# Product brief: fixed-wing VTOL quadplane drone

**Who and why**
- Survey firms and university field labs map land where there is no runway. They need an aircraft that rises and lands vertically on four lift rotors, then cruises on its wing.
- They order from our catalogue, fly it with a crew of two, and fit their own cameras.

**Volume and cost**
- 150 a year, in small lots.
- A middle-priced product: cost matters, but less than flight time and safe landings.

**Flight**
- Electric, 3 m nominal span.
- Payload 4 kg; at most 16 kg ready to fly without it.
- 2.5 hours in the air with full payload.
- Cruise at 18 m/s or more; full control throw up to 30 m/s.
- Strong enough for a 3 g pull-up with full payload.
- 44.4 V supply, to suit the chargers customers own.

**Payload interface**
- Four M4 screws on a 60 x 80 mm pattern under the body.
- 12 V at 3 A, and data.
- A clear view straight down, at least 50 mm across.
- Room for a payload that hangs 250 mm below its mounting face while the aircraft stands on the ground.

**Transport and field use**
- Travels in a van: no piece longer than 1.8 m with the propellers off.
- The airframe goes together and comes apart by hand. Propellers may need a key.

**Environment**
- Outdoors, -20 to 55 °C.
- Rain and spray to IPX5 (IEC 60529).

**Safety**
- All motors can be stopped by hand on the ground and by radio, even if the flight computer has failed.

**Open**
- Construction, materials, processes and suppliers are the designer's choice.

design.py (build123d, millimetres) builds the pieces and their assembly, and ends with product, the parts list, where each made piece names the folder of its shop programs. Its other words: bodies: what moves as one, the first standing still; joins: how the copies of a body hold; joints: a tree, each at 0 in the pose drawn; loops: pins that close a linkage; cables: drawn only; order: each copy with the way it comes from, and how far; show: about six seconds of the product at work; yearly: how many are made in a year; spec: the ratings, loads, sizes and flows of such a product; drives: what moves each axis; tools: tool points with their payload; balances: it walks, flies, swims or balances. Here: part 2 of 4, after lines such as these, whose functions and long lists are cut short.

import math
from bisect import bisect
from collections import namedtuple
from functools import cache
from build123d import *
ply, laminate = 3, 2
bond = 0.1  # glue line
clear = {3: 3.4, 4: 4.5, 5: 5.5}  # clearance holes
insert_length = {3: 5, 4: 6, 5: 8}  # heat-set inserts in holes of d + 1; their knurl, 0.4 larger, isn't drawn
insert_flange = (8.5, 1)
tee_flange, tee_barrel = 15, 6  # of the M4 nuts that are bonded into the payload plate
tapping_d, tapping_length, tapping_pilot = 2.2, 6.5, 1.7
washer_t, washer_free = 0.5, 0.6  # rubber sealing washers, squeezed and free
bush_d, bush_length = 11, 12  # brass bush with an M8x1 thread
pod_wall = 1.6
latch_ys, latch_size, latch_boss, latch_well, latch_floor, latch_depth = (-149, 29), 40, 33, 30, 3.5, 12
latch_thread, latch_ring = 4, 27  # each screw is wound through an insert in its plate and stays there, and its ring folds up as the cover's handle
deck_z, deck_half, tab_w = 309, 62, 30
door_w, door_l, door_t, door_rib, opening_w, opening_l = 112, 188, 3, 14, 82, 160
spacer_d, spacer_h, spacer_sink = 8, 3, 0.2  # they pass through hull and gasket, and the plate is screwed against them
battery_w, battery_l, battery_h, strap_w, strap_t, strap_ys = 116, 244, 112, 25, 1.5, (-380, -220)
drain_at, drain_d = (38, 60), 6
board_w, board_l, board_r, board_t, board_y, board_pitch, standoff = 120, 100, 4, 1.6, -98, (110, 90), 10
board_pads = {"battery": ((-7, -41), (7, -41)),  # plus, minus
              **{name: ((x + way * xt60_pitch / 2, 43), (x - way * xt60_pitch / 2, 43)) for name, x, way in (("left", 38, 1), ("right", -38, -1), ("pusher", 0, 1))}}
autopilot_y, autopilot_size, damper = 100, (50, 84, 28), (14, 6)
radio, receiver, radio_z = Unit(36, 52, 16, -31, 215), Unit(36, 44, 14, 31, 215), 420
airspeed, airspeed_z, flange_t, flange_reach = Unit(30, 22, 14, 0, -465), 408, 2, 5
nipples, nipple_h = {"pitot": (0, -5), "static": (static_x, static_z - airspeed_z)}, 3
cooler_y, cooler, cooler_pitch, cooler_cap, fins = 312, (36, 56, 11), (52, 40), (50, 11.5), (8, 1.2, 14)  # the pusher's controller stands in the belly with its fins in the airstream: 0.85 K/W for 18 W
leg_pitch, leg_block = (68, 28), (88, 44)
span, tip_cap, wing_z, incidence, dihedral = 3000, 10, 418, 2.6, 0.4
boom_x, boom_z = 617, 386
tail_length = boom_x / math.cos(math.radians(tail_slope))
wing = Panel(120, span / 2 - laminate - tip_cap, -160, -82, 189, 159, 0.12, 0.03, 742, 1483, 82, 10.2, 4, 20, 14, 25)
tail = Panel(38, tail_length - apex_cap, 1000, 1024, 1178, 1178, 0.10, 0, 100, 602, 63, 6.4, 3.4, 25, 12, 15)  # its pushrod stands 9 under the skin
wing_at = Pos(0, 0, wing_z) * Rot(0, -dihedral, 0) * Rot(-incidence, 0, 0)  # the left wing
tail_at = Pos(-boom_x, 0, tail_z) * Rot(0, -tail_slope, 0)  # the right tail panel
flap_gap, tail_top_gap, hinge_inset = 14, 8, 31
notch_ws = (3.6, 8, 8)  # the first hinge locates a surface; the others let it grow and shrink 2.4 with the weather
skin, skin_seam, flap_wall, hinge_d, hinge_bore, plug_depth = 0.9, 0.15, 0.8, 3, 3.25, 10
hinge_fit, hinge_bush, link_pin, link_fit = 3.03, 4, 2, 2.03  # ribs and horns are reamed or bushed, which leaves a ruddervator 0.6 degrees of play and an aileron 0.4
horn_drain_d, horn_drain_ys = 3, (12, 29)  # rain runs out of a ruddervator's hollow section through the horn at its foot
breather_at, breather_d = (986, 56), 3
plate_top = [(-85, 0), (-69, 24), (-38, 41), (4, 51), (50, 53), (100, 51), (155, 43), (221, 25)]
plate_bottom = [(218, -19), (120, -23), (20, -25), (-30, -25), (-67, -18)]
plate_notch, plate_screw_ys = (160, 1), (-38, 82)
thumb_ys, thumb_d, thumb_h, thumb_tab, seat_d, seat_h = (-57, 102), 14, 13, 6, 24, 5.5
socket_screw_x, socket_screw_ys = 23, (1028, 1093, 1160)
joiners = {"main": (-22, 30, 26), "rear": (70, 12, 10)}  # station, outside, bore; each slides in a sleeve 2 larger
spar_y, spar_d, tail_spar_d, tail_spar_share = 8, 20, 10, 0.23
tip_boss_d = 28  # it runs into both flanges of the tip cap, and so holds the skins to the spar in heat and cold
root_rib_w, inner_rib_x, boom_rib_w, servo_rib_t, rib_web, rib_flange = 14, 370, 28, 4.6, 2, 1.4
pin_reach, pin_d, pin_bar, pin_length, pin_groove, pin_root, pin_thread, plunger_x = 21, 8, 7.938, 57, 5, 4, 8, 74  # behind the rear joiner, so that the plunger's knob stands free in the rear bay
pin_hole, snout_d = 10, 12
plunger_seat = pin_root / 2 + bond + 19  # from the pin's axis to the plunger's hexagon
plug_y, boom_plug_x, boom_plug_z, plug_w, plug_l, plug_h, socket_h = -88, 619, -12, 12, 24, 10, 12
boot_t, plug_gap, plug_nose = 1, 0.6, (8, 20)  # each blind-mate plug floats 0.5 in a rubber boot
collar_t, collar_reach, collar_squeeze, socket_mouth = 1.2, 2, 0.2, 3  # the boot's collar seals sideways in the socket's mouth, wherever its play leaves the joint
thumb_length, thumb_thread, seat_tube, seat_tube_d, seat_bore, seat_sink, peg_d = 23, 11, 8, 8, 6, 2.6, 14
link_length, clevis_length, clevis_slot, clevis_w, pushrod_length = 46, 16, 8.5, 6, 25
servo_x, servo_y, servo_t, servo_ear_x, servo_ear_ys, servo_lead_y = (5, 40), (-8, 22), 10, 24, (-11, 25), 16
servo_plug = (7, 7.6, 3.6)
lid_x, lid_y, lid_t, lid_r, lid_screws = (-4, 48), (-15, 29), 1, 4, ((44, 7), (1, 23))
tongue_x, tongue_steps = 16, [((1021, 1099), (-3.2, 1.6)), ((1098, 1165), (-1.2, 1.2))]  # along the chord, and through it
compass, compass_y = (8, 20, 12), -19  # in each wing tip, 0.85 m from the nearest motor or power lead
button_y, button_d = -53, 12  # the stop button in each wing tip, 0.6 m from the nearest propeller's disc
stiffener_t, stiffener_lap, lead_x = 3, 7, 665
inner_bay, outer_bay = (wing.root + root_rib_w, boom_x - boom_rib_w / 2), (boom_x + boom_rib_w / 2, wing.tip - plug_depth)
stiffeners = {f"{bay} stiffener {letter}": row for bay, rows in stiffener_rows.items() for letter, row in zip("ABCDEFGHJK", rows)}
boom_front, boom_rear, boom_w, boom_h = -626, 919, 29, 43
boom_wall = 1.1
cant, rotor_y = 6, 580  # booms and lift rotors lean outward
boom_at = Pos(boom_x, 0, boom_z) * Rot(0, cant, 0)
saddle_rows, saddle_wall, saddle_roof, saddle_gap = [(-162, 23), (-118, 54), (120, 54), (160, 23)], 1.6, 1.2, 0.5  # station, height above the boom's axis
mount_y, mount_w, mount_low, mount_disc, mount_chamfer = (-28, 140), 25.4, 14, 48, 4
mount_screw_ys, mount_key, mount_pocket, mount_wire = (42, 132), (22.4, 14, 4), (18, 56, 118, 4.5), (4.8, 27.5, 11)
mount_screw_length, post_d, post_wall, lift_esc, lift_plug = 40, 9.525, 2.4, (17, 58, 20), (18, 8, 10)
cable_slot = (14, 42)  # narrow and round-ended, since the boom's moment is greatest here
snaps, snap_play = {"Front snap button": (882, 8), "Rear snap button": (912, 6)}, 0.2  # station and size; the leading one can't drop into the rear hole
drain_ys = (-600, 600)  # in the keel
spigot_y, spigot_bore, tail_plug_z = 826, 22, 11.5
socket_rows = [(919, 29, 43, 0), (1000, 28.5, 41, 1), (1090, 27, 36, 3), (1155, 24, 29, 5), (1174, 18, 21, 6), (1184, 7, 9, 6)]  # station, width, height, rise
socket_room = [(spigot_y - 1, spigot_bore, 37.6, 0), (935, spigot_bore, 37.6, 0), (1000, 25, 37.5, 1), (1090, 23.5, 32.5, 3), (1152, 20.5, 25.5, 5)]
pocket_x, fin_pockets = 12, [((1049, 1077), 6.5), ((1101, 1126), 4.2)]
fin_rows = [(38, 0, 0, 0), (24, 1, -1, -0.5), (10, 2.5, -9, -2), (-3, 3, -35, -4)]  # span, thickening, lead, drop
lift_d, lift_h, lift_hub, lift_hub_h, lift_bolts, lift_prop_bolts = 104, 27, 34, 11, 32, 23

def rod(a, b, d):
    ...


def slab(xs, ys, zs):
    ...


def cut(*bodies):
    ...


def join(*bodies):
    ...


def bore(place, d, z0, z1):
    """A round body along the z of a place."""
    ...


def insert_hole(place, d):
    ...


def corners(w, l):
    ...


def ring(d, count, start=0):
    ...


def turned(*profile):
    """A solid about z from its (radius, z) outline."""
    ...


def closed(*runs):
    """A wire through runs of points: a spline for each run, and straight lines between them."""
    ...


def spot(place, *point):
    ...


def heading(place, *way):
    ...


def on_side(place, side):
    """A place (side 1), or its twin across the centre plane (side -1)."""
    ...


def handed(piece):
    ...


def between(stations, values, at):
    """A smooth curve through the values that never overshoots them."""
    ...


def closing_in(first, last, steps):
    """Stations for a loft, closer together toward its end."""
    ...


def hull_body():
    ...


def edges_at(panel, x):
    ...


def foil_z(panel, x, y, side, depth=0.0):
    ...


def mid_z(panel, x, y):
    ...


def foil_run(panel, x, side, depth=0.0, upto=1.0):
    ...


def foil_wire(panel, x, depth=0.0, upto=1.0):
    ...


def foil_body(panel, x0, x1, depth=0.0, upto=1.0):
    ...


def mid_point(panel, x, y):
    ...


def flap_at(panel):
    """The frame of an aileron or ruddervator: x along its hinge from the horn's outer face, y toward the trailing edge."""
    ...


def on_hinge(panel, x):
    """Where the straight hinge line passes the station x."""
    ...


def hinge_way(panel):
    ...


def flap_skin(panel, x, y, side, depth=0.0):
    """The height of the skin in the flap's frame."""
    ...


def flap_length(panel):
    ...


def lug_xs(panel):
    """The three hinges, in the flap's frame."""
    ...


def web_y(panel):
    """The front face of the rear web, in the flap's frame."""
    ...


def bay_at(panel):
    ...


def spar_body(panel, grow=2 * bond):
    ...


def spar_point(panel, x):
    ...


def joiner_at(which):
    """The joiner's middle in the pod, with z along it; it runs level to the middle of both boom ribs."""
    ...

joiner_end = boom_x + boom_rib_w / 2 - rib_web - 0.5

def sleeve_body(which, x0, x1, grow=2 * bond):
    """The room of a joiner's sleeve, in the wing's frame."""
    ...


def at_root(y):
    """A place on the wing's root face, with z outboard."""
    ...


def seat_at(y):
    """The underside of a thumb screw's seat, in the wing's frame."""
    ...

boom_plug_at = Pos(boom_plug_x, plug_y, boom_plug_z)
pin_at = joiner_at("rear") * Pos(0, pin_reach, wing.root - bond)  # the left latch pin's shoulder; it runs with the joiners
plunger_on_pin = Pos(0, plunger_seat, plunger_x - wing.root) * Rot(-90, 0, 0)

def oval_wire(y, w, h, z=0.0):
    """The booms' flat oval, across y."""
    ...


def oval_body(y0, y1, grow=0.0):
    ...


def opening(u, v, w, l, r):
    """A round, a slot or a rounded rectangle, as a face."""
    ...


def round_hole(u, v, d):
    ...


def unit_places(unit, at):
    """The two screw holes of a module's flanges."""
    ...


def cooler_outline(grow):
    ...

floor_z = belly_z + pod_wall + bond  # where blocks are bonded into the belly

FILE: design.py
def make_leg_block():
    high = deck_z - floor_z
    with BuildPart() as block:
        with BuildSketch():
            RectangleRounded(*leg_block, 6)
        extrude(amount=high)
        with BuildSketch(Plane.XY.offset(2.5)):
            RectangleRounded(leg_block[0] - 5, leg_block[1] - 5, 3.5)
            with GridLocations(*leg_pitch, 2, 2):
                Circle(6.5, mode=Mode.SUBTRACT)
            Rectangle(2.5, leg_block[1], mode=Mode.SUBTRACT)
            with Locations((0, leg_pitch[1] / 2), (0, -leg_pitch[1] / 2)):
                Rectangle(leg_block[0], 2.5, mode=Mode.SUBTRACT)
        extrude(amount=high, mode=Mode.SUBTRACT)
        cut(*(insert_hole(Pos(x, y, 0) * Rot(180, 0, 0), 5) for x, y in corners(*leg_pitch)))
    return block.part


def make_power_board():
    with BuildPart() as board:
        with BuildSketch():
            RectangleRounded(board_w, board_l, board_r)
            with GridLocations(*board_pitch, 2, 2):
                Circle(1.6, mode=Mode.SUBTRACT)
            for lead, pads in board_pads.items():
                with Locations(*pads):
                    Circle(2.2 if lead == "battery" else 2.25, mode=Mode.SUBTRACT)
        extrude(amount=board_t)
    return board.part


# ======== wing and tail panels
inside = skin + bond  # depth of the ribs' edges under the outer skin


def closing_xs(panel):
    """The middle of the rib that closes each end of the flap's bay."""
    return [panel.flap_from - flap_gap - laminate / 2] + [panel.flap_to + tail_top_gap + laminate / 2] * (panel is tail)


def flap_bay(panel, side):
    """The outline that is routed out of a skin for the flap; the lower skin also clears the horn."""
    x0, x1, step = panel.flap_from - flap_gap, panel.flap_to + (tail_top_gap if panel is tail else 30), panel.flap_from + 8
    deep, half = panel.flap_nose + 1.5, panel.flap_nose / 2
    front = [(x0, half), (x1, half)] if side > 0 else [(x0, deep), (step, deep), (step, half), (x1, half)]
    with BuildSketch() as bay:
        Polygon(*((x, on_hinge(panel, x).Y - y) for x, y in front), *((x, edges_at(panel, x)[1] + 30) for x in (x1, x0)), align=None)
        fillet(bay.vertices(), 2)
    return bay.face()


def skin_holes(panel, side):
    """The openings in a skin, as faces in plan."""
    holes = []
    if side < 0:
        centre = spot(bay_at(panel), sum(lid_x) / 2, sum(lid_y) / 2, -servo_t / 2 - lid_t / 2)
        way = heading(bay_at(panel), 1, 0, 0)
        holes.append(Pos(centre.X, centre.Y) * Rot(0, 0, math.degrees(math.atan2(way.Y, way.X))) * opening(0, 0, lid_x[1] - lid_x[0] + 1, lid_y[1] - lid_y[0] + 1, lid_r + 0.5))
    if panel is wing:
        holes += [opening(*round_hole(boom_x, y, seat_d + 0.6 if side > 0 else peg_d + 1.5)) for y in thumb_ys]
        holes += [opening(boom_plug_x, plug_y, plug_w + 5, plug_l + 5, 3)] * (side < 0)
    return holes


def skin_wire(panel, x, side):
    """A skin's section, which stops short of the chord plane to leave the seam its glue."""
    # A 6 mm bead of adhesive backs the leading edge's seam from inside
    outer, inner, gap = foil_run(panel, x, side), foil_run(panel, x, side, skin), Vector(0, 0, side * skin_seam / 2)
    return closed([outer[0] + gap, *outer[1:]], [inner[-1] + gap, *inner[-2:0:-1], inner[0] + gap])


@cache
def skin_piece(panel, side):
    breather = [opening(*round_hole(*breather_at, breather_d))] * (panel is wing and side > 0)
    with BuildPart() as sheet:
        add(Solid.make_loft([skin_wire(panel, x, side) for x in (panel.root + bond, panel.tip - bond)], True))
        cut(*(Solid.make_loft([Pos(0, 0, z) * face.outer_wire() for z in (-20, 10, 40)]) for face in (flap_bay(panel, side), *skin_holes(panel, side), *breather)))
    return sheet.part


def make_left_wing_upper_skin():
    return skin_piece(wing, 1)


def make_left_wing_lower_skin():
    return skin_piece(wing, -1)


def make_right_wing_upper_skin():
    return handed(skin_piece(wing, 1))


def make_right_wing_lower_skin():
    return handed(skin_piece(wing, -1))


def make_right_tail_upper_skin():
    return skin_piece(tail, 1)


def make_right_tail_lower_skin():
    return skin_piece(tail, -1)


def make_left_tail_upper_skin():
    return handed(skin_piece(tail, 1))


def make_left_tail_lower_skin():
    return handed(skin_piece(tail, -1))


# ---- flat ribs and webs
def rib_face(panel, x, upto):
    """A flat rib's outline in y and z, taken at its outboard face."""
    runs = foil_run(panel, x + laminate / 2, 1, inside, upto)[::-1] + foil_run(panel, x + laminate / 2, -1, inside, upto)[1:]
    return Face(closed([(p.Y, p.Z) for p in runs]))


def rib_window(panel, x, y):
    """A round hole between two stiffeners, for lightness and for leads."""
    return opening(*round_hole(y, mid_z(panel, x, y), min(20, round(foil_z(panel, x, y, 1) - foil_z(panel, x, y, -1)) - 10)))


def stiffener_y(row, x):
    return row.y0 + (row.y1 - row.y0) * (x - row.x0) / (row.x1 - row.x0)


def lap_z(panel, x, y):
    """The floor of a rib's slot, on which a stiffener rests."""
    return max(foil_z(panel, x, y, 1, inside) - stiffener_lap, mid_z(panel, x, y))


def rib_slots(panel, x):
    ys = [stiffener_y(row, x) for row in stiffeners.values() if row.panel is panel and row.x0 < x < row.x1]
    return [opening(y, lap_z(panel, x, y) + 10, stiffener_t + 0.5, 20, 0) for y in ys]


def rib_crossings(panel, y):
    """The station and thickness of each rib that a stiffener at y may cross."""
    hinge, way = spot(flap_at(panel), lug_xs(panel)[0], 0, 0), heading(flap_at(panel), 0, 1, 0)
    flats = [*closing_xs(panel), lug_station(panel, 1), lug_station(panel, 2)] + [inner_rib_x] * (panel is wing)
    return [(hinge.X + (y - hinge.Y) * way.X / way.Y, servo_rib_t), *((x, laminate) for x in flats)]


def stiffener_at(row):
    """Its frame within the panel's, with y along it."""
    return Pos(row.x0, row.y0) * Rot(0, 0, math.degrees(math.atan2(row.y1 - row.y0, row.x1 - row.x0)) - 90)


def stiffener(name):
    row = stiffeners[name]
    panel, stretch = row.panel, math.hypot(1, (row.y1 - row.y0) / (row.x1 - row.x0))

    def edge(x, side):
        return (x - row.x0) * stretch, foil_z(panel, x, stiffener_y(row, x), side, inside + bond)

    xs = [row.x0 + 0.3 + (row.x1 - row.x0 - 0.6) * k / 4 for k in range(5)]
    with BuildPart() as strip:
        with BuildSketch(Plane.YZ):
            Polygon(*(edge(x, -1) for x in xs), *(edge(x, 1) for x in xs[::-1]), align=None)
            for x, thick in rib_crossings(panel, stiffener_y(row, lug_station(panel, 0))):
                if row.x0 < x < row.x1:
                    with Locations((edge(x, 1)[0], lap_z(panel, x, stiffener_y(row, x)) + bond)):
                        Rectangle(thick + 0.6, 60, align=(Align.CENTER, Align.MAX), mode=Mode.SUBTRACT)
            if row.x0 == outer_bay[0] and plug_y < row.y0 < lead_point(wing, 0).Y:
                with Locations(edge(lead_x, 1)):
                    RectangleRounded(14, 12, 3, mode=Mode.SUBTRACT)  # for the leads of servo, compass and stop button
        extrude(amount=stiffener_t / 2, both=True)
    return strip.part


def flat_rib(panel, x, windows, holes=(), hinge=None):
    """hinge is "lug" for a rib that ends at the rear web and reaches through it, or "end" for one that closes the flap's bay."""
    spar, pin = spar_point(panel, x), on_hinge(panel, x)
    with BuildPart() as rib:
        with BuildSketch(Plane.YZ):
            add(rib_face(panel, x, 0.96))
            if hinge == "lug":
                way = heading(flap_at(panel), 0, 1, 0)
                with Locations(Pos(pin.Y, pin.Z) * Rot(0, 0, math.degrees(math.atan2(way.Z, way.Y)))):
                    with Locations((web_y(panel) - bond, 0)):
                        Rectangle(200, 80, align=(Align.MIN, Align.CENTER), mode=Mode.SUBTRACT)
                    Rectangle(2 - web_y(panel), 2 * panel.lug, align=(Align.MAX, Align.CENTER))
                    Circle(panel.lug)
            if hinge:
                holes = [*holes, (pin.Y, pin.Z, hinge_fit)]
            holes = [*holes, (spar.Y, spar.Z, (spar_d if panel is wing else tail_spar_d) + 0.3)]
            add([opening(*round_hole(*hole)) for hole in holes] + [rib_window(panel, x, y) for y in windows] + rib_slots(panel, x), mode=Mode.SUBTRACT)
        extrude(amount=laminate / 2, both=True)
    return rib.part


def lug_station(panel, k):
    return spot(flap_at(panel), lug_xs(panel)[k], 0, 0).X


def lead_point(panel, x):
    """Where the servo's lead passes, x along the servo's shaft."""
    return spot(bay_at(panel), x, servo_lead_y, 0)


def make_inner_rib():
    sleeves = [(spot(wing_at.inverse() * joiner_at(k), 0, 0, inner_rib_x), d + 2.3) for k, (_, d, _) in joiners.items()]
    return flat_rib(wing, inner_rib_x, (-87, -55.5, 40.5, 102.5), [(p.Y, p.Z, d) for p, d in sleeves])


def make_wing_closing_rib():
    lead = lead_point(wing, -flap_gap)
    return flat_rib(wing, closing_xs(wing)[0], (-82, -51, -20, 42), [(lead.Y, lead.Z + 1, 8)], "end")


def make_middle_wing_rib():
    return flat_rib(wing, lug_station(wing, 1), (-48, -20, 34), hinge="lug")


def make_outer_wing_rib():
    return flat_rib(wing, lug_station(wing, 2), (-46, -20, 33), hinge="lug")


def make_lower_closing_rib():
    lead = lead_point(tail, -flap_gap)
    return flat_rib(tail, closing_xs(tail)[0], (), [(lead.Y, lead.Z + 1, 6)], "end")


def make_upper_closing_rib():
    return flat_rib(tail, closing_xs(tail)[1], (), hinge="end")


def make_middle_tail_rib():
    return flat_rib(tail, lug_station(tail, 1), (), hinge="lug")


def make_upper_tail_rib():
    return flat_rib(tail, lug_station(tail, 2), (), hinge="lug")


def web_ends(panel):
    return 0.5 - flap_gap, laminate + flap_length(panel) + (tail_top_gap - 0.3 if panel is tail else 4)


def rear_web(panel):
    x0, x1 = web_ends(panel)
    xs = [x0 + (x1 - x0) * k / 4 for k in range(5)]
    edge = {side: [(x, side * min(side * flap_skin(panel, x, web_y(panel) + y, side, inside) for y in (0, ply))) for x in xs] for side in (1, -1)}
    with BuildPart() as web:
        with BuildSketch(Plane.YZ):
            Polygon(*edge[-1], *edge[1][::-1], align=None)
            with Locations(*((x, 0) for x in lug_xs(panel))):
                Rectangle(notch_ws[0], 2 * panel.lug + 0.3, mode=Mode.SUBTRACT)
        extrude(amount=ply / 2, both=True)
    return web.part


def make_wing_web():
    return rear_web(wing)


def make_tail_web():
    return rear_web(tail)


# ---- printed ribs
def behind_web(panel):
    return flap_at(panel) * slab((-60, 800), (web_y(panel) - bond, 200), (-50, 50))


def plug_room(place, high):
    """The seat of a blind-mate connector, high along the place's z, and the window behind it for its wires."""
    way, play = math.copysign(1, high), boot_t + bond if high > 0 else bond
    return [place * slab((-plug_w / 2 - play, plug_w / 2 + play), (-plug_l / 2 - play, plug_l / 2 + play), (-5 * way, high)),
            place * slab((1 - plug_w / 2, plug_w / 2 - 1), (1 - plug_l / 2, plug_l / 2 - 1), (0, high + 6 * way))]


def hollow(room, *kept):
    with BuildPart() as pocket:
        add(room)
        cut(*kept)
    return pocket.part


@cache
def make_left_root_rib():
    x0, x1 = wing.root, wing.root + root_rib_w
    plug, pin = at_root(plug_y), wing_at.inverse() * pin_at
    with BuildPart() as rib:
        add(foil_body(wing, x0, x1, inside, 0.96))
        cut(hollow(foil_body(wing, x0 + rib_web, x1 + 1, inside + rib_flange, 0.88), *(sleeve_body(k, x0, x1 + 2, 5) for k in joiners),
                   bore(pin, 14, -1, 20), plug * slab((-9, 9), (-15, 15), (-1, 20))))
        cut(*(sleeve_body(k, x0 - 2, x1 + 2) for k in joiners), *plug_room(plug, plug_h), insert_hole(pin * Rot(180, 0, 0), 5))
    return rib.part


def make_right_root_rib():
    return handed(make_left_root_rib())


@cache
def make_left_boom_rib():
    x0, x1 = boom_x - boom_rib_w / 2, boom_x + boom_rib_w / 2
    with BuildPart() as rib:
        add(foil_body(wing, x0, x1, inside, 0.93))
        cut(hollow(foil_body(wing, x0 - 1, x1 - rib_web, inside + rib_flange, 0.88), *(sleeve_body(k, x0 - 2, x1, 5) for k in joiners), spar_body(wing, 4),
                   *(bore(seat_at(y), 21, 10, -50) for y in thumb_ys), *(bore(seat_at(y), 27, 10, -2.5) for y in thumb_ys), boom_plug_at * slab((-9, 11), (-15, 15), (-5, plug_h + 1.5))))
        cut(*(sleeve_body(k, x0 - 2, joiner_end + 0.2) for k in joiners), spar_body(wing), *plug_room(boom_plug_at, plug_h))
        for y, play in zip(thumb_ys, (0.5, 1.5)):  # the front peg locates the boom, the rear one's slot lines it up, and both lift the wing by a shoulder
            cut(bore(seat_at(y), seat_d + 0.4, 0, 10), bore(seat_at(y), seat_tube_d + 2 * bond, 1, -20))
            extrude(seat_at(y) * Pos(0, 0, -seat_tube) * Rot(0, 0, 90) * opening(0, 0, peg_d + play, peg_d + 0.5, peg_d / 2 + 0.25), amount=-42, mode=Mode.SUBTRACT)
        cut(rod((boom_x, plug_y + 9, 16), (x1 + 1, plug_y + 9, 16), 9))  # the leads of servo, compass and stop button
    return rib.part


def make_right_boom_rib():
    return handed(make_left_boom_rib())


@cache
def servo_rib(panel):
    """The first hinge rib, with the servo's bay."""
    bay, hinge, lug_x, half = bay_at(panel), flap_at(panel), lug_xs(panel)[0], servo_t / 2 + bond
    with BuildPart() as rib:
        add(bay * slab((lid_x[0] - 3, lid_x[1] + 3), (lid_y[0] - 2, 45), (-12, half + 2.5)))
        add(hinge * slab((lug_x - servo_rib_t / 2, lug_x + servo_rib_t / 2), (-300, 0), (-40, 40)))
        add(foil_body(panel, panel.flap_from - 20, panel.flap_from + 70, inside, 0.9), mode=Mode.INTERSECT)
        cut(behind_web(panel))
        join(hinge * slab((lug_x - 1.5, lug_x + 1.5), (web_y(panel) - 2, 0), (-panel.lug, panel.lug)), hinge * rod((lug_x - 1.5, 0, 0), (lug_x + 1.5, 0, 0), 2 * panel.lug))
        cut(spar_body(panel), hinge * rod((0, 0, 0), (50, 0, 0), hinge_bush + bond))
        cut(bay * slab((lid_x[0] - 0.3, lid_x[1] + 0.3), (lid_y[0] - 0.3, lid_y[1] + 0.3), (-15, -half)))  # the lid's seat
        cut(bay * slab((servo_x[0] - 0.2, servo_x[1] + 0.2), (servo_y[0] - 0.2, servo_y[1] + 0.2), (-10, half)))  # the case
        cut(bay * slab((servo_ear_x - 4.2, servo_ear_x + 4.2), (servo_ear_ys[0] - 3.2, servo_ear_ys[1] + 3.2), (-10, 1)))  # its ears
        cut(bay * slab((-1, servo_x[0]), (-9.5, 9.5), (-10, half)), bay * slab((lid_x[0] - 4, servo_x[0]), (servo_lead_y - 4.2, servo_lead_y + 4.2), (-15, 2.2)))  # its arm and plug
        cut(*(bay * rod((servo_ear_x, y, 0), (servo_ear_x, y, 6.3), tapping_pilot) for y in servo_ear_ys))
        cut(*(bay * rod((x, y, -10), (x, y, 2), tapping_pilot) for x, y in lid_screws))
        if panel is wing:
            x = lug_station(wing, 0)
            cut(*(Solid.extrude(Plane.YZ * face, (x + 20, 0, 0)) for face in (*(rib_window(wing, x, y) for y in (-81, -51, -20)), *rib_slots(wing, x))))
    return rib.part


def make_left_wing_servo_rib():
    return servo_rib(wing)


def make_right_wing_servo_rib():
    return handed(servo_rib(wing))


def make_right_tail_servo_rib():
    return servo_rib(tail)


def make_left_tail_servo_rib():
    return handed(servo_rib(tail))


plate_screws = [Pos(mid_point(wing, wing.tip + tip_cap, y)) * Rot(0, 90, 0) for y in plate_screw_ys]
compass_at = Pos(mid_point(wing, wing.tip + tip_cap, compass_y)) * Pos(-0.5, 0, 0)
button_at = Pos(mid_point(wing, wing.tip + tip_cap, button_y)) * Rot(0, 90, 0)  # on the tip cap's face, with z outboard


def compass_room(grow, x0, x1):
    return compass_at * slab((x0, x1), *((-size / 2 - grow, size / 2 + grow) for size in compass[1:]))


@cache
def make_left_tip_cap():
    x1 = wing.tip + tip_cap
    with BuildPart() as cap:
        add(foil_body(wing, wing.tip - plug_depth, wing.tip + 1, inside, 0.9))
        cut(behind_web(wing))
        add(foil_body(wing, wing.tip, x1))
        cut(hollow(foil_body(wing, wing.tip - plug_depth - 1, x1 - rib_web, inside + rib_flange, 0.56), rod(spar_point(wing, wing.tip - 20), spar_point(wing, x1), tip_boss_d), bore(plate_screws[0], 9, 0, -12),
                   compass_room(1.5, -compass[0] - 2, 0)))
        cut(compass_room(bond, -compass[0], 1), compass_room(-2, -compass[0] - 3, 0))  # under the end plate
        cut(spar_body(wing), hinge_way(wing), *(insert_hole(at, 3) for at in plate_screws), bore(button_at, button_d + 0.4, 1, -rib_web - 1))
    return cap.part


def make_right_tip_cap():
    return handed(make_left_tip_cap())


def make_end_plate():
    with BuildPart() as plate:
        with BuildSketch(Plane.YZ):
            with BuildLine():
                Spline(*plate_bottom, *plate_top)
                Polyline(plate_top[-1], plate_notch, plate_bottom[0])
            make_face()
            with Locations((button_at.position.Y, button_at.position.Z)):
                Circle(8.5, mode=Mode.SUBTRACT)  # round the stop button's head, which seals on the tip cap
            with Locations(*((at.position.Y, at.position.Z) for at in plate_screws)):
                Circle(clear[3] / 2, mode=Mode.SUBTRACT)
        extrude(amount=laminate / 2, both=True)
    return plate.part


@cache
def make_left_root_fairing():
    plug, pin = at_root(plug_y), wing_at.inverse() * pin_at
    with BuildPart() as fairing:
        add(Solid.make_loft([foil_wire(wing, 96, -4.5), foil_wire(wing, wing.root, -0.8)], True))
        cut(hollow(foil_body(wing, 90, wing.root - rib_web, 0.5, 0.92), *(sleeve_body(k, 80, 125, 5) for k in joiners), plug * slab((-8, 8), (-14, 14), (1, -40)), bore(pin, 2 * snout_d, 1, -40)))
        cut(wing_at.inverse() * Pos(bond, 0, 0) * hull_body())
        cut(*(sleeve_body(k, 80, 125) for k in joiners), *plug_room(plug, -socket_h), bore(pin, snout_d + 2 * bond, 1, -40))
    return fairing.part


def make_right_root_fairing():
    return handed(make_left_root_fairing())


def make_latch_block():
    """It is bonded round the rear sleeve, and its snout passes through hull and fairing; the pin's bore is blind, and so keeps the rain out."""
    z, r = plunger_x - wing.root, pin_d / 2 + 0.15
    with BuildPart() as block:
        with BuildSketch(Plane.XY.offset(z)):
            with Locations((0, -pin_reach)):
                Rectangle(16, pin_reach + plunger_seat, align=(Align.CENTER, Align.MIN))
                Circle(joiners["rear"][1] / 2 + 4)
                Circle(joiners["rear"][1] / 2 + 1 + bond, mode=Mode.SUBTRACT)
        extrude(amount=8, both=True)
        add(bore(Pos(), snout_d, -1, -pin_length - 2.5))
        cut(turned((0, 0), (r + 0.9, 0), (r + 0.9, -1), (r, -2.5), (r, -pin_length - 1), (0, -pin_length - 1)))
        cut(bore(plunger_on_pin, bush_d, 1, -bush_length), bore(plunger_on_pin, 8.2, 0, -plunger_seat))
    return block.part


def make_latch_pin():
    """A cone-nosed pin with a groove for the plunger; a tommy bar in its cross hole screws it in."""
    r, groove = pin_bar / 2, plunger_x - wing.root
    with BuildPart() as pin:
        add(turned((0, pin_thread), (2, pin_thread), (2.5, pin_thread - 0.5), (2.5, 1.6), (1.9, 1.6), (1.9, 0), (r, 0), (r, groove + pin_groove / 2), (pin_root / 2, groove + pin_groove / 2),
                   (pin_root / 2, groove - pin_groove / 2), (r, groove - pin_groove / 2), (r, 5 - pin_length), (1.5, -pin_length), (0, -pin_length)))
        cut(rod((0, -pin_d, -pin_hole), (0, pin_d, -pin_hole), 3))
    return pin.part


def make_thumb_screw():
    r = thumb_d / 2
    with BuildPart() as screw:
        add(turned((0, -thumb_length), (2, -thumb_length), (2.5, 0.5 - thumb_length), (2.5, 0), (r, 0), (r, thumb_h - 2), (r - 2, thumb_h), (0, thumb_h)))
        cut(*(slab((s * thumb_tab / 2, s * r * 2), (-r * 2, r * 2), (1.5, 20)) for s in (1, -1)))
    return screw.part


def make_screw_seat():
    r, tube = seat_d / 2, seat_tube_d / 2
    with BuildPart() as seat:
        add(turned((0, seat_h), (thumb_d / 2 + 0.5, seat_h), (r, 3), (r, 0), (tube, 0), (tube, 0.5 - seat_tube), (tube - 0.5, -seat_tube), (0, -seat_tube)))
        Hole(seat_bore / 2)
    return seat.part


# ---- control surfaces and their linkage
def flap_outline(panel, depth=0.0):
    """A round nose on the hinge, and a wedge to the trailing edge."""
    r, end = panel.flap_nose - depth, Vector(panel.flap_chord, skin - 0.1)
    lean = math.asin(panel.flap_nose / end.length) - math.atan2(end.Y, end.X)
    touch = Vector(r * math.sin(lean), r * math.cos(lean))
    if depth:
        end = Vector(touch.X + (touch.Y - 0.5) / math.tan(lean), 0.5)
    return Face(Wire([Edge.make_three_point_arc(touch, (-r, 0), (touch.X, -touch.Y)), Edge.make_line((touch.X, -touch.Y), (end.X, -end.Y)),
                      Edge.make_line((end.X, -end.Y), end), Edge.make_line(end, touch)]))


def flap_section(panel):
    with BuildSketch() as rooms:
        add(flap_outline(panel, flap_wall))
        Circle(hinge_bore / 2 + flap_wall, mode=Mode.SUBTRACT)
        with Locations((0, 0), (0.4 * panel.flap_chord, 0)):
            Rectangle(flap_wall, 40, mode=Mode.SUBTRACT)
    with BuildSketch() as section:
        add(flap_outline(panel))
        add(rooms.sketch, mode=Mode.SUBTRACT)
        Circle(hinge_bore / 2, mode=Mode.SUBTRACT)
    return section.face()


def notch_xs(panel):
    return [x - laminate - flap_length(panel) / 2 for x in lug_xs(panel)]


def flap(panel):
    with BuildPart() as surface:
        extrude(Plane.YZ * flap_section(panel), amount=flap_length(panel) / 2, both=True)
        cut(*(slab((x - w / 2, x + w / 2), (-20, panel.lug + 0.6), (-20, 20)) for x, w in zip(notch_xs(panel), notch_ws)))
    return surface.part


def make_aileron():
    return flap(wing)


def make_ruddervator():
    return flap(tail)


def horn(panel, drains=()):
    with BuildPart() as plate:
        with BuildSketch(Plane.YZ):
            add(flap_outline(panel))
            Polygon((-3, -panel.horn), (3, -panel.horn), (6, 0), (-4.5, 0), align=None)
            with Locations((0, -panel.horn)):
                Circle(3)
                Circle(link_fit / 2, mode=Mode.SUBTRACT)
            Circle(hinge_fit / 2, mode=Mode.SUBTRACT)
            for y in drains:
                with Locations((y, 0)):
                    Circle(horn_drain_d / 2, mode=Mode.SUBTRACT)
        extrude(amount=laminate / 2, both=True)
    return plate.part


def make_aileron_horn():
    return horn(wing)


def make_ruddervator_horn():
    return horn(tail, horn_drain_ys)


def make_servo_lid():
    with BuildPart() as lid:
        with BuildSketch(Plane.YZ):
            add(opening(sum(lid_y) / 2, sum(lid_x) / 2, lid_y[1] - lid_y[0], lid_x[1] - lid_x[0], lid_r))
            add([opening(*round_hole(y, x, 2.4)) for x, y in lid_screws] + [opening(0, -2, 22, 11, 1)], mode=Mode.SUBTRACT)
        extrude(amount=lid_t / 2, both=True)
    return lid.part


# ======== booms
def mount_at(end):
    """A motor mount's frame within the boom's, with y toward the wing."""
    return Pos(0, end * rotor_y, 0) * Rot(0, 0, 90 + 90 * end)


wing_on_boom = boom_at.inverse() * wing_at


def cable_slot_face(grow=0.0):
    w, l = (size + 2 * grow for size in cable_slot)
    return Pos(0, spot(wing_on_boom * boom_plug_at, 0, 0, -socket_h / 2).Y) * Rot(0, 0, 90) * opening(0, 0, l, w, w / 2)


def make_boom():
    with BuildPart() as boom:
        add(oval_body(boom_front, boom_rear))
        cut(oval_body(boom_front - 1, boom_rear + 1, -boom_wall))
        for end in (-1, 1):
            cut(mount_at(end) * slab((-20, 20), (mount_y[0] - 0.2, mount_y[1] + 0.2), (mount_low, 30)))
            cut(*(mount_at(end) * rod((0, y, 0), (0, y, -30), clear[4]) for y in mount_screw_ys))
        extrude(cable_slot_face(), amount=30, mode=Mode.SUBTRACT)
        cut(*(rod((-20, y, 0), (20, y, 0), d + snap_play) for y, d in snaps.values()), *(rod((0, y, 0), (0, y, -30), clear[4]) for y in drain_ys))
    return boom.part


def make_boom_cap():
    with BuildPart() as cap:
        add(Solid.make_loft([oval_wire(0, boom_w, boom_h), oval_wire(-8, boom_w - 1, boom_h - 1), oval_wire(-14, boom_w - 8, boom_h - 8)]))
        add(Solid.make_loft([oval_wire(y, boom_w - 2 * inset, boom_h - 2 * inset) for y, inset in ((0, boom_wall + bond), (11, boom_wall + bond), (12, boom_wall + 0.8))], True))
        cut(oval_body(-9, 13, -3.4))
    return cap.part


@cache
def make_left_saddle():
    half, low = boom_w / 2 + saddle_wall, -boom_h / 2 - saddle_wall
    pegs = [wing_on_boom * seat_at(y) * Pos(0, 0, -seat_tube) for y in thumb_ys]
    plug = wing_on_boom * boom_plug_at
    with BuildPart() as saddle:
        add(Solid.make_loft([oval_wire(y, 2 * half, top - low, (top + low) / 2) for y, top in saddle_rows], True))
        cut(slab((-30, 30), (-200, 200), (-40, (boom_w - boom_h) / 2)))
        cut(wing_on_boom * slab((boom_x - 40, boom_x + 40), (-200, 200), (-2, 60)))
        cut(wing_on_boom * foil_body(wing, boom_x - 40, boom_x + 40, -saddle_gap))
        roof = [wing_on_boom * slab((boom_x - 40, boom_x + 40), (-200, 200), (-2 - saddle_roof, 60)), wing_on_boom * foil_body(wing, boom_x - 40, boom_x + 40, -saddle_gap - saddle_roof)]
        cut(*(hollow(slab((-14, 14), ys, (0, 60)), *roof) for ys in ((thumb_ys[0] + 9, 20), (23, thumb_ys[1] - 9), (thumb_ys[1] + 9, 120))))  # roofed against the rain
        join(*(at * turned((0, 0), (peg_d / 2 - 0.7, 0), (peg_d / 2, -0.7), (peg_d / 2, -long), (0, -long)) for at, long in zip(pegs, (32, 14))))
        cut(Solid.make_loft([oval_wire(y, boom_w + 2 * bond, boom_h + 2 * bond) for y in (-200, 0, 200)]), slab((-14, 14), (thumb_ys[0] + 8, 122), (0, boom_h / 2 + 0.5)))
        extrude(Pos(0, 0, boom_h / 2 - 3) * cable_slot_face(-bond), amount=5)  # a key in the boom's slot sets its station
        cut(*plug_room(plug, -socket_h), plug_room(plug * Pos(0, 0, 5), plug_h)[0], plug * slab((1 - plug_w / 2, plug_w / 2 - 1), (1 - plug_l / 2, plug_l / 2 - 1), (0, -socket_h - 15)))
        cut(*(insert_hole(at, 5) for at in pegs), *(bore(at, insert_flange[0] + 2 * bond, 1, -insert_flange[1]) for at in pegs))
    return saddle.part


def make_right_saddle():
    return handed(make_left_saddle())


def mount_outline():
    with BuildSketch() as outline:
        with Locations((0, sum(mount_y) / 2)):
            RectangleRounded(mount_w, mount_y[1] - mount_y[0], 1)
        Circle(mount_disc / 2)
        fillet([v for v in outline.vertices() if abs(math.hypot(v.X, v.Y) - mount_disc / 2) < 0.01 and abs(v.X) < mount_w], 4)
    return outline.face()


def make_motor_mount():
    top, (key_w, key_l, key_h), (pocket_w, y0, y1, pocket_h) = boom_h / 2, mount_key, mount_pocket
    with BuildPart() as mount:
        extrude(Pos(0, 0, mount_low) * mount_outline(), amount=top - mount_low)
        with BuildSketch(Plane.XY.offset(mount_low)):  # keys that locate it in the boom
            with Locations(*((0, y) for y in mount_screw_ys)):
                RectangleRounded(key_w, key_l, 3)
        extrude(amount=-key_h)
        extrude(Pos(0, 0, mount_low) * opening(0, (y0 + y1) / 2, pocket_w, y1 - y0, 4), amount=pocket_h, mode=Mode.SUBTRACT)  # the controller's seat
        cut(*(mount_bevel(s) for s in (1, -1)))
        with Locations(*((0, y, top) for y in mount_screw_ys)):
            Hole(2)
        with Locations((*mount_wire[:2], top)):
            Hole(mount_wire[2] / 2)
        with Locations(Plane((0, 0, mount_low), z_dir=(0, 0, -1))):
            with Locations(*ring(lift_bolts, 4)):
                CounterSinkHole(clear[4] / 2, 4.5, counter_sink_angle=90)
    return mount.part


bevel_from = 44  # the bevel along the mount's bar begins under the motor's rim


def mount_bevel(side):
    """What a 90 degree chamfer mill takes off one edge of the bar."""
    x, z, r = side * (mount_w / 2 + 1), boom_h / 2 - mount_chamfer - 1, mount_chamfer + 1.3
    cone = Pos(x, bevel_from, z) * turned((0, 0), (r, r), (0, r))
    return cone.fuse(Solid.extrude(Face(Wire.make_polygon([(x, bevel_from, z), (x + r, bevel_from, z + r), (x - r, bevel_from, z + r)])), (0, 120, 0)))


def make_mount_post():
    with BuildPart() as post:
        add(rod((0, 0, -boom_h / 2), (0, 0, mount_low - mount_key[2]), post_d))
        add(oval_body(-10, 10, -boom_wall), mode=Mode.INTERSECT)
        Hole(post_d / 2 - post_wall)
    return post.part


# ---- the tail's joints, drawn for the right side
right_boom_at = on_side(boom_at, -1)
tail_on_boom = right_boom_at.inverse() * tail_at
socket_screws = [Pos(socket_screw_x, y, min(3.2, foil_z(tail, socket_screw_x, y, 1) - 0.2)) for y in socket_screw_ys]
tail_lead_y = lead_point(tail, 0).Y


@cache
def make_right_tail_socket():
    fit, (stations, *columns) = boom_wall + 0.2, zip(*socket_rows)
    fin = [Pos(0, 0, drop) * foil_wire(tail._replace(lead_root=tail.lead_root + lead, lead_tip=tail.lead_tip + lead), x, -grow) for x, grow, lead, drop in fin_rows]
    with BuildPart() as socket:
        add(Solid.make_loft([oval_wire(y, *(between(stations, column, y) for column in columns)) for y in closing_in(stations[0], stations[-1], 14)]))
        add(tail_on_boom * Solid.make_loft(fin))
        add(Solid.make_loft([oval_wire(y, boom_w - 2 * inset, boom_h - 2 * inset) for y, inset in ((spigot_y, fit + 0.8), (spigot_y + 3, fit), (boom_rear + 3, fit))], True))
        cut(Solid.make_loft([oval_wire(*row) for row in socket_room], True))
        add(slab((-5.5, 5.5), (spigot_y + 3, spigot_y + 12), (tail_plug_z - 5.5, tail_plug_z + 7.5)))
        cut(rod((0, spigot_y - 1, tail_plug_z), (0, spigot_y + 13, tail_plug_z), 8 + 2 * bond), *(rod((0, y, 0), (-20, y, 0), d + snap_play + 0.4) for y, d in snaps.values()))
        cut(*(tail_on_boom * slab((tongue_x - 0.5, tail.root + 1), (y0 - 1, y1 + 1), (z0 - 0.15, z1 + 0.15)) for (y0, y1), (z0, z1) in tongue_steps))
        cut(tail_on_boom * spar_body(tail, 0.3), tail_on_boom * rod((-4, tail_lead_y, -1), (tail.root + 1, tail_lead_y, -1), 7))
        cut(*(tail_on_boom * slab((pocket_x, tail.root + 1), ys, (-half, half)) for ys, half in fin_pockets))
        for at in socket_screws:
            cut(*(bore(tail_on_boom * at, *sizes) for sizes in ((4.8, 0, 12), (2.4, 1, -at.position.Z), (tapping_pilot, 0, -tapping_length - 1.5))))
    return socket.part


def make_left_tail_socket():
    return handed(make_right_tail_socket())


@cache
def make_right_foot_rib():
    with BuildPart() as rib:
        add(foil_body(tail, tail.root, tail.root + plug_depth, inside, 0.94))
        join(*(slab((tongue_x, tail.root + 1), ys, zs) for ys, zs in tongue_steps))
        cut(spar_body(tail), hinge_way(tail), rod((0, tail_lead_y, -1), (60, tail_lead_y, -1), 6), *(bore(at, tapping_pilot, 1, -8) for at in socket_screws))
    return rib.part


def make_left_foot_rib():
    return handed(make_right_foot_rib())


apex_at = Pos(spot(tail_at, tail_length, tail.lead_tip, 0))


def make_apex():
    on_apex = apex_at.inverse() * tail_at
    with BuildPart() as apex:
        add(on_apex * foil_body(tail, tail.tip, tail_length + 10))
        add(on_apex * foil_body(tail, tail.tip - plug_depth, tail.tip + 1, inside, 0.94))
        cut(on_apex * spar_body(tail), *(on_apex * slab((tail.tip - plug_depth - 1, tail.tip + plug_depth), ys, (-half, half)) for ys, half in (((1034, 1052), 3.6), ((1068, 1104), 5), ((1106, 1132), 3.2))))
        split(bisect_by=Plane.YZ, keep=Keep.BOTTOM)
        mirror(about=Plane.YZ)
    return apex.part


# ======== bought parts
def plain(*bodies, less=()):
    with BuildPart() as part:
        join(*bodies)
        cut(*less)
    return part.part


def tube(d, inner, length):
    """A tube or rod along z, centred."""
    return plain(bore(Pos(), d, -length / 2, length / 2), less=[bore(Pos(), inner, -length, length)] if inner else [])


def joiner(d, inner, length):
    """A tube with a lead-in at each end."""
    with BuildPart() as part:
        add(tube(d, inner, length))
        chamfer(part.edges().filter_by(GeomType.CIRCLE).group_by(SortBy.RADIUS)[-1], (d - inner) / 4)
    return part.part


def hexagon(across, z0, z1):
    return Solid.extrude(Face(Wire.make_polygon([(x, y, z0) for x, y in ring(across / math.cos(math.pi / 6), 6)])), (0, 0, z1 - z0))


def button_screw(d, length):  # ISO 7380
    r, h, key = {3: (2.85, 1.65, 2), 4: (3.8, 2.2, 2.5), 5: (4.75, 2.75, 3)}[d]
    return plain(turned((0, -length), (0.38 * d, -length), (d / 2, 0.12 * d - length), (d / 2, 0), (r, 0), (r, 0.15 * h), (0.88 * r, 0.45 * h), (0.68 * r, 0.78 * h), (0.45 * r, h), (0, h)), less=[hexagon(key, 0.4 * h, h)])


def make_motor_screw():  # ISO 10642 M4x12
    return plain(turned((0, -12), (1.6, -12), (2, -11.6), (2, -2.48), (4.48, 0), (0, 0)), less=[hexagon(2.5, -1.8, 0)])


def make_tapping_screw():
    r = tapping_d / 2
    return plain(turned((0, -tapping_length), (0.2, -tapping_length), (r, 1.76 - tapping_length), (r, 0), (2.1, 0), (2.1, 1.06), (1.4, 1.83), (0, 1.83)),
                 less=[slab((-1, 1), (-0.25, 0.25), (0.9, 2)), slab((-0.25, 0.25), (-1, 1), (0.9, 2))])


def make_knurled_screw():  # DIN 653 M4x10
    return plain(turned((0, -10), (1.6, -10), (2, -9.6), (2, 0), (7.6, 0), (8, 0.4), (8, 3.1), (7.6, 3.5), (0, 3.5)))


def make_purge_screw():  # ISO 4762 M5x6
    return plain(turned((0, -6), (2, -6), (2.5, -5.5), (2.5, 0), (4.25, 0), (4.25, 4.5), (3.75, 5), (0, 5)), less=[hexagon(4, 2.5, 5)])


latch_neck = latch_depth - latch_floor + washer_t

def make_latch_screw():
    """A captive screw, with its ring folded down."""
    end, wire = -latch_neck - latch_thread, 2.2
    with BuildPart() as screw:
        add(turned((0, end), (1.6, end), (2, end + 0.4), (2, -latch_neck), (1.5, 0.5 - latch_neck), (1.5, 0), (6, 0), (6, 3.4), (5.4, 4), (0, 4)))
        with BuildSketch(Plane.XY.offset(1.4)):
            Circle(latch_ring / 2)
            Circle(latch_ring / 2 - wire, mode=Mode.SUBTRACT)
            split(bisect_by=Plane.XZ)
            SlotOverall(latch_ring + 0.2, wire)
        extrude(amount=wire)
    return screw.part


def make_clevis_clip():  # DIN 6799 1.5
    return plain(bore(Pos(), 4, 0, 0.4), less=[bore(Pos(), 1.5, -1, 2), slab((0, 4), (-0.64, 0.64), (-1, 2))])


def make_clevis():
    """Its thread runs along z, and its pin along x."""
    half = clevis_w / 2
    with BuildPart() as clevis:
        with BuildSketch(Plane.YZ):
            Circle(half)
            Rectangle(clevis_w, clevis_length, align=(Align.CENTER, Align.MIN))
            Circle(link_pin / 2 + 0.01, mode=Mode.SUBTRACT)
        extrude(amount=half, both=True)
        cut(slab((-1.25, 1.25), (-4, 4), (-4, clevis_slot)), bore(Pos(), 3, clevis_slot, clevis_length + 1))
    return clevis.part


def make_clevis_pin():
    r, groove = link_pin / 2, clevis_w + bond
    return plain(turned((0, -0.8), (1.8, -0.8), (1.8, 0), (r, 0), (r, groove), (0.75, groove), (0.75, groove + 0.45), (r, groove + 0.45), (r, groove + 1.2), (0, groove + 1.2)))


def make_pushrod_nut():  # ISO 4035 M3
    return plain(hexagon(5.5, 0, 1.5), less=[bore(Pos(), 3, -1, 3)])


def insert(d, length=None):
    return plain(bore(Pos(), d + 1, 0, -(length or insert_length[d])), less=[bore(Pos(), d, 1, -10)])


def make_threaded_bush():
    return plain(bore(Pos(), bush_d, 0, -bush_length), less=[bore(Pos(), 8, 1, -20)])


def make_saddle_insert():
    return plain(insert(5), bore(Pos(), insert_flange[0], 0, -insert_flange[1]), less=[bore(Pos(), 5, 1, -10)])


def make_payload_nut():
    return plain(bore(Pos(), tee_flange, 0, 1), bore(Pos(), tee_barrel, 0, -door_t), less=[bore(Pos(), 4, -5, 5)])


def make_pusher_motor_washer():  # ISO 7093 M4, bedded in sealant
    return plain(bore(Pos(), 12, 0, 1), less=[bore(Pos(), 4.3, -1, 2)])


def spacer(length):
    return plain(bore(Pos(), spacer_d, 0, length), less=[bore(Pos(), 4.3, -1, length + 1)])


def grommet(hole, inner, panel):
    """Its waist is drawn free, 0.4 larger than the hole."""
    r, lip = hole / 2 + 0.2, hole / 2 + 1
    return plain(turned((inner / 2, 1), (lip, 1), (lip, 0), (r, 0), (r, -panel), (lip, -panel), (lip, -panel - 1), (inner / 2, -panel - 1)))


def make_drain_valve():
    """A duckbill, whose lips hang under the belly."""
    with BuildPart() as valve:
        add(grommet(drain_d, 3, pod_wall))
        with BuildSketch(Plane.XY.offset(-pod_wall - 1)):
            Circle(drain_d / 2)
        with BuildSketch(Plane.XY.offset(-pod_wall - 7)):
            Ellipse(0.6, drain_d / 2)
        loft()
    return valve.part


def membrane(d):
    return plain(bore(Pos(), d, 0, 0.3))


def make_standoff():
    return plain(hexagon(5.5, 0, standoff), less=[bore(Pos(), 3, -1, 20)])


def make_plunger_body():
    return plain(turned((0, -15), (3.4, -15), (4, -14.4), (4, 0), (0, 0)), hexagon(10, 0, 5), less=[bore(Pos(), 4.06, -20, 20)])


def make_plunger_pin():
    return plain(turned((0, -19), (1.7, -19), (2, -18.7), (2, 5.3), (5.6, 5.3), (5.8, 10), (8.5, 14.6), (9, 16.3), (8.4, 18.2), (5, 21.3), (0, 22.3)))


def snap_button(d):
    """A hairpin leaf with its button toward +z, and its bend toward -y."""
    leaf, flat, back = 0.6, 6, -42
    z = spigot_bore / 2 - leaf / 2 + 0.2  # its legs press on the spigot's walls
    with BuildPart() as clip:
        with BuildSketch(Plane.YZ):
            with BuildLine():
                FilletPolyline((flat, z), (-flat, z), (back, 2.4), (back, -2.4), (-flat, -z), (flat, -z), radius=1.8)
            trace(line_width=leaf)
        extrude(amount=5, both=True)
        add(turned((0, z), (d / 2, z), (d / 2, 14.4), (d / 2 - 1, 15.8), (d / 2 - 2.5, 16.5), (0, 16.5)))
    return clip.part


def nose_outline(z, grow=0):
    """The section of a blind-mate plug's nose, grown all round."""
    return Pos(0, 0, z) * opening(0, 0, *(size + 2 * grow for size in plug_nose), grow)


def make_panel_plug():
    with BuildPart() as plug:
        extrude(nose_outline(-6), amount=6 + plug_gap)
        chamfer(plug.edges().group_by(Axis.Z)[0], 1)
        cut(slab((-1, 1), (8.5, 11), (-7, -collar_reach - 0.5)))  # the keyway ends short of the collar
        add(slab((-plug_w / 2, plug_w / 2), (-plug_l / 2, plug_l / 2), (plug_gap, plug_h)))
    return plug.part


def make_plug_boot():
    w, l = plug_w / 2, plug_l / 2
    with BuildPart() as boot:
        add(slab((-w - boot_t, w + boot_t), (-l - boot_t, l + boot_t), (bond, plug_h)))
        extrude(nose_outline(-collar_reach, collar_t), amount=collar_reach + bond)
        chamfer(boot.edges().group_by(Axis.Z)[0], 2 * collar_squeeze)
        cut(slab((-w, w), (-l, l), (plug_gap, plug_h)))
        extrude(nose_outline(-collar_reach), amount=collar_reach + plug_gap, mode=Mode.SUBTRACT)
    return boot.part


def make_controller_plug():
    w, l, h = lift_plug
    return plain(slab((-w / 2, w / 2), (0, l), (-h / 2, h / 2)), slab((-4.5, 4.5), (-6, 0), (-3.5, 3.5)))


def make_servo_plug():
    """In the servo's frame, with its contacts in the case."""
    l, w, h = servo_plug
    return plain(slab((-h / 2, h / 2), (servo_lead_y - w / 2, servo_lead_y + w / 2), (servo_x[0] - l, servo_x[0] + 4)))


def make_compass():
    return plain((compass_at * Rot(0, 90, 0)).inverse() * compass_room(0, -compass[0], 0))


def make_panel_socket():
    with BuildPart() as socket:
        add(slab((-plug_w / 2, plug_w / 2), (-plug_l / 2, plug_l / 2), (-socket_h, 0)))
        cut(slab((-4.1, 4.1), (-10.1, 8.6), (-6.2, 1)), *(slab((s * 0.9, s * 4.1), (8, 10.1), (-6.2, 1)) for s in (1, -1)))
        extrude(nose_outline(0, collar_t - collar_squeeze), amount=-socket_mouth, mode=Mode.SUBTRACT)
    return socket.part


def make_round_receptacle():
    return plain(bore(Pos(), 8, 0, -14), less=[bore(Pos(), 5.6, 1, -6)])


def make_round_plug():
    return plain(turned((0, -6), (2.8, -6), (2.8, 0), (4, 0), (4, 10), (2.5, 14), (0, 14)))


def make_servo_case():
    """The shaft lies along z, and x is its thickness."""
    ears = slab((-1, 1), (servo_ear_ys[0] - 3, servo_ear_ys[1] + 3), (servo_ear_x - 4, servo_ear_x + 4))
    return plain(slab((-servo_t / 2, servo_t / 2), servo_y, servo_x), ears, less=[bore(Pos(), 5.06, 0, servo_x[0] + 6), make_servo_plug(), *(rod((-2, y, servo_ear_x), (2, y, servo_ear_x), 2.4) for y in servo_ear_ys)])


def servo_output(panel):
    """The servo's shaft with its arm along y."""
    # The arm comes off a 5 mm spline of 25 teeth, which isn't drawn
    with BuildPart() as output:
        with BuildSketch():
            Circle(3.5)
            Polygon((3.5, 0), (3, panel.arm), (-3, panel.arm), (-3.5, 0), align=None)
            with Locations((0, panel.arm)):
                Circle(3)
                Circle(link_fit / 2, mode=Mode.SUBTRACT)
        extrude(amount=laminate)
        join(bore(Pos(), 7, 1, servo_x[0] - 0.2), bore(Pos(), 5, 1, servo_x[0] + 5.8))
    return output.part


def make_wing_servo_output():
    return servo_output(wing)


def make_tail_servo_output():
    return servo_output(tail)


def make_battery():
    with BuildPart() as pack:
        with BuildSketch(Plane.XZ):
            RectangleRounded(battery_w, battery_h, 5, align=(Align.CENTER, Align.MIN))
        extrude(amount=battery_l / 2, both=True)
        add(slab((-16, 16), (battery_l / 2 - 22, battery_l / 2 - 2), (battery_h, battery_h + 17)))  # the anti-spark plug
    return pack.part


def make_battery_strap():
    with BuildPart() as strap:
        with BuildSketch(Plane.XZ):
            with Locations((0, (battery_h - ply) / 2)):
                RectangleRounded(battery_w + 2 * strap_t, battery_h + ply + 2 * strap_t, strap_t + 0.1)
                Rectangle(battery_w, battery_h + ply, mode=Mode.SUBTRACT)
            with Locations((0, battery_h + strap_t)):  # the end that is drawn back through the buckle
                Rectangle(battery_w - 6, 2 * strap_t)
        extrude(amount=strap_w / 2, both=True)
        add(rod((battery_w / 2 - 4, -strap_w / 2 - 3, battery_h + 2.2), (battery_w / 2 - 4, strap_w / 2 + 3, battery_h + 2.2), 4))
    return strap.part


def module(unit):
    """A cased module with two screw flanges."""
    with BuildPart() as case:
        with BuildSketch():
            RectangleRounded(unit.w, unit.l, 3)
        extrude(amount=unit.h)
        with BuildSketch():
            RectangleRounded(unit.w + 4 * flange_reach - 2, 10, 3)
            with Locations(*(at.position for at in unit_places(unit, Pos()))):
                Circle(1.6, mode=Mode.SUBTRACT)
        extrude(amount=flange_t)
    return case.part


cover_plug_on_radio = Pos(8, -radio.l / 2, radio.h / 2) * Rot(90, 0, 0)


def make_radio():
    return plain(module(radio), less=[bore(cover_plug_on_radio, 5.6, 1, -6)])


def make_airspeed_sensor():
    return plain(module(airspeed), *(bore(Pos(*at, airspeed.h), 4.5, 0, nipple_h) for at in nipples.values()))


def make_pusher_controller():
    (w, l, h), (count, fin_t, fin_h) = cooler, fins
    with BuildPart() as case:
        extrude(cooler_outline(0), amount=h)
        with BuildSketch(Plane.XY.offset(h)):
            RectangleRounded(cooler_pitch[0] + 9, l + 11, 5)
            with GridLocations(*cooler_pitch, 2, 2):
                Circle(clear[3] / 2, mode=Mode.SUBTRACT)
        extrude(amount=flange_t)
        with BuildSketch(Plane.XY.offset(h)):
            RectangleRounded(w, cooler_cap[0], 3)
        extrude(amount=cooler_cap[1])
        with BuildSketch():
            with GridLocations((w - 3) / (count - 1), 0, count, 1):
                Rectangle(fin_t, l - 3)
        extrude(amount=-fin_h)
    return case.part


def make_autopilot():
    w, l, h = autopilot_size
    with BuildPart() as case:
        with BuildSketch():
            RectangleRounded(w, l, 4)
        extrude(amount=h / 2)
        with BuildSketch():
            RectangleRounded(38, 38, 4)  # the inertial sensors' cube
        extrude(amount=h)
        with Locations(*((x, s * (l / 2 - 9), h / 2) for s in (1, -1) for x in (-18, -6, 6, 18))):
            Box(10, 6, 3, align=(Align.CENTER, Align.CENTER, Align.MIN))
    return case.part


controller_on_mount = Pos(0, (mount_pocket[1] + mount_pocket[2]) / 2, mount_low + mount_pocket[3] - bond)
plug_on_controller = Pos(0, lift_esc[1] / 2, -14.5)


def make_lift_controller():
    w, l, h = lift_esc
    with BuildPart() as case:
        with BuildSketch():
            RectangleRounded(w, l, 3.5)
        extrude(amount=-h)
        cut(plug_on_controller * make_controller_plug())
    return case.part


def antenna(d, h):
    return plain(turned((0, -8), (4, -8), (4, 0), (d / 2, 0), (d / 2, h - 2.5), (d / 2 - 0.8, h - 0.8), (d / 2 - 2.5, h), (0, h)))


def make_stop_button():
    return plain(turned((0, -17), (button_d / 2, -17), (button_d / 2, 0), (8, 0), (7.5, 1.5), (4, 1.5), (4, 3), (0, 3)))


def sealing_washer(inner, outer):
    return plain(bore(Pos(), outer, 0, washer_free), less=[bore(Pos(), inner, -1, 1)])


def make_button_nut():
    return plain(hexagon(14, 0, 2), less=[bore(Pos(), button_d, -1, 3)])


# ---- motors: a base with its bearing tube, the wound stator, two ball bearings, and the bell with its magnets and shaft
lift_bearing, lift_bearing_zs, pusher_bearing, pusher_bearing_zs = (12, 24, 6), (2, 14), (8, 22, 7), (2, 28)


def ball_bearing(inner, outer, wide):
    r0, r1 = inner / 2 + 0.02, outer / 2
    a, b = r0 + 0.3 * (r1 - r0), r0 + 0.7 * (r1 - r0)
    return plain(turned((r0, 0), (a, 0), (a, 0.4), (b, 0.4), (b, 0), (r1, 0), (r1, wide), (b, wide), (b, wide - 0.4), (a, wide - 0.4), (a, wide), (r0, wide)))


def bearing_tube(bearing, zs, outside):
    r, (low, high), wide = bearing[1] / 2, zs, bearing[2]
    return turned((r, 0), (outside / 2, 0), (outside / 2, high + wide), (r, high + wide), (r, high), (r - 1.2, high), (r - 1.2, low + wide), (r, low + wide))


def shaft(bearing, zs, top):
    r, low, high = bearing[0] / 2, zs[0], zs[1] + bearing[2]
    return turned((0, low - 1.2), (r + 1.5, low - 1.2), (r + 1.5, low - 0.05), (r, low - 0.05), (r, high + 0.05), (r + 1.5, high + 0.05), (r + 1.5, top), (0, top))


def wound_stator(yoke, tips, z0, z1, teeth):
    with BuildPart() as stator:
        with BuildSketch(Plane.XY.offset(z0)):
            Circle(yoke + 2.5)
            with PolarLocations(yoke + 1, teeth):
                Rectangle(tips - yoke - 1, 4.6 * (yoke + 2.5) / teeth, align=(Align.MIN, Align.CENTER))
            Circle(yoke, mode=Mode.SUBTRACT)
        extrude(amount=z1 - z0)
    return stator.part


def make_lift_motor_base():
    with BuildPart() as base:
        add(turned((lift_bearing[1] / 2, 0), (20, 0), (20, 5), (lift_bearing[1] / 2, 5)))
        add(bearing_tube(lift_bearing, lift_bearing_zs, 27))
        with BuildSketch(Plane.XY.offset(8)):
            Circle(39)
            Circle(37, mode=Mode.SUBTRACT)
            with PolarLocations(13, 6):
                Rectangle(25, 3, align=(Align.MIN, Align.CENTER))
        extrude(amount=6)
        add(slab((-11, 11), (19, 32), (2, 4.5)))  # where its three leads end
        cut(*(rod((x, y, -1), (x, y, 6), 4) for x, y in ring(lift_bolts, 4)))
    return base.part


def make_lift_motor_stator():
    return wound_stator(39, 48.5, 8, 18, 36)


def make_lift_motor_bell():
    r = lift_d / 2
    with BuildPart() as bell:
        add(turned((0, lift_h), (17, lift_h), (r - 3, 22), (r, 20), (r, 7), (r - 3, 7), (r - 3, 19.5), (17, 23), (17, 21), (0, 21)))
        with BuildSketch():
            Circle(r - 4.5)
            Circle(19, mode=Mode.SUBTRACT)
            with PolarLocations(0, 4):
                Rectangle(lift_d, 5, mode=Mode.SUBTRACT)
            with PolarLocations(0, 2, 45, 180):
                Rectangle(lift_d, 5, mode=Mode.SUBTRACT)
        extrude(amount=lift_h, mode=Mode.SUBTRACT)
        join(shaft(lift_bearing, lift_bearing_zs, 22), bore(Pos(), 8, lift_h - 1, lift_h + 5))
        cut(*(rod((x, y, 20), (x, y, 30), 3) for x, y in ring(lift_prop_bolts, 4, 45)))
    return bell.part
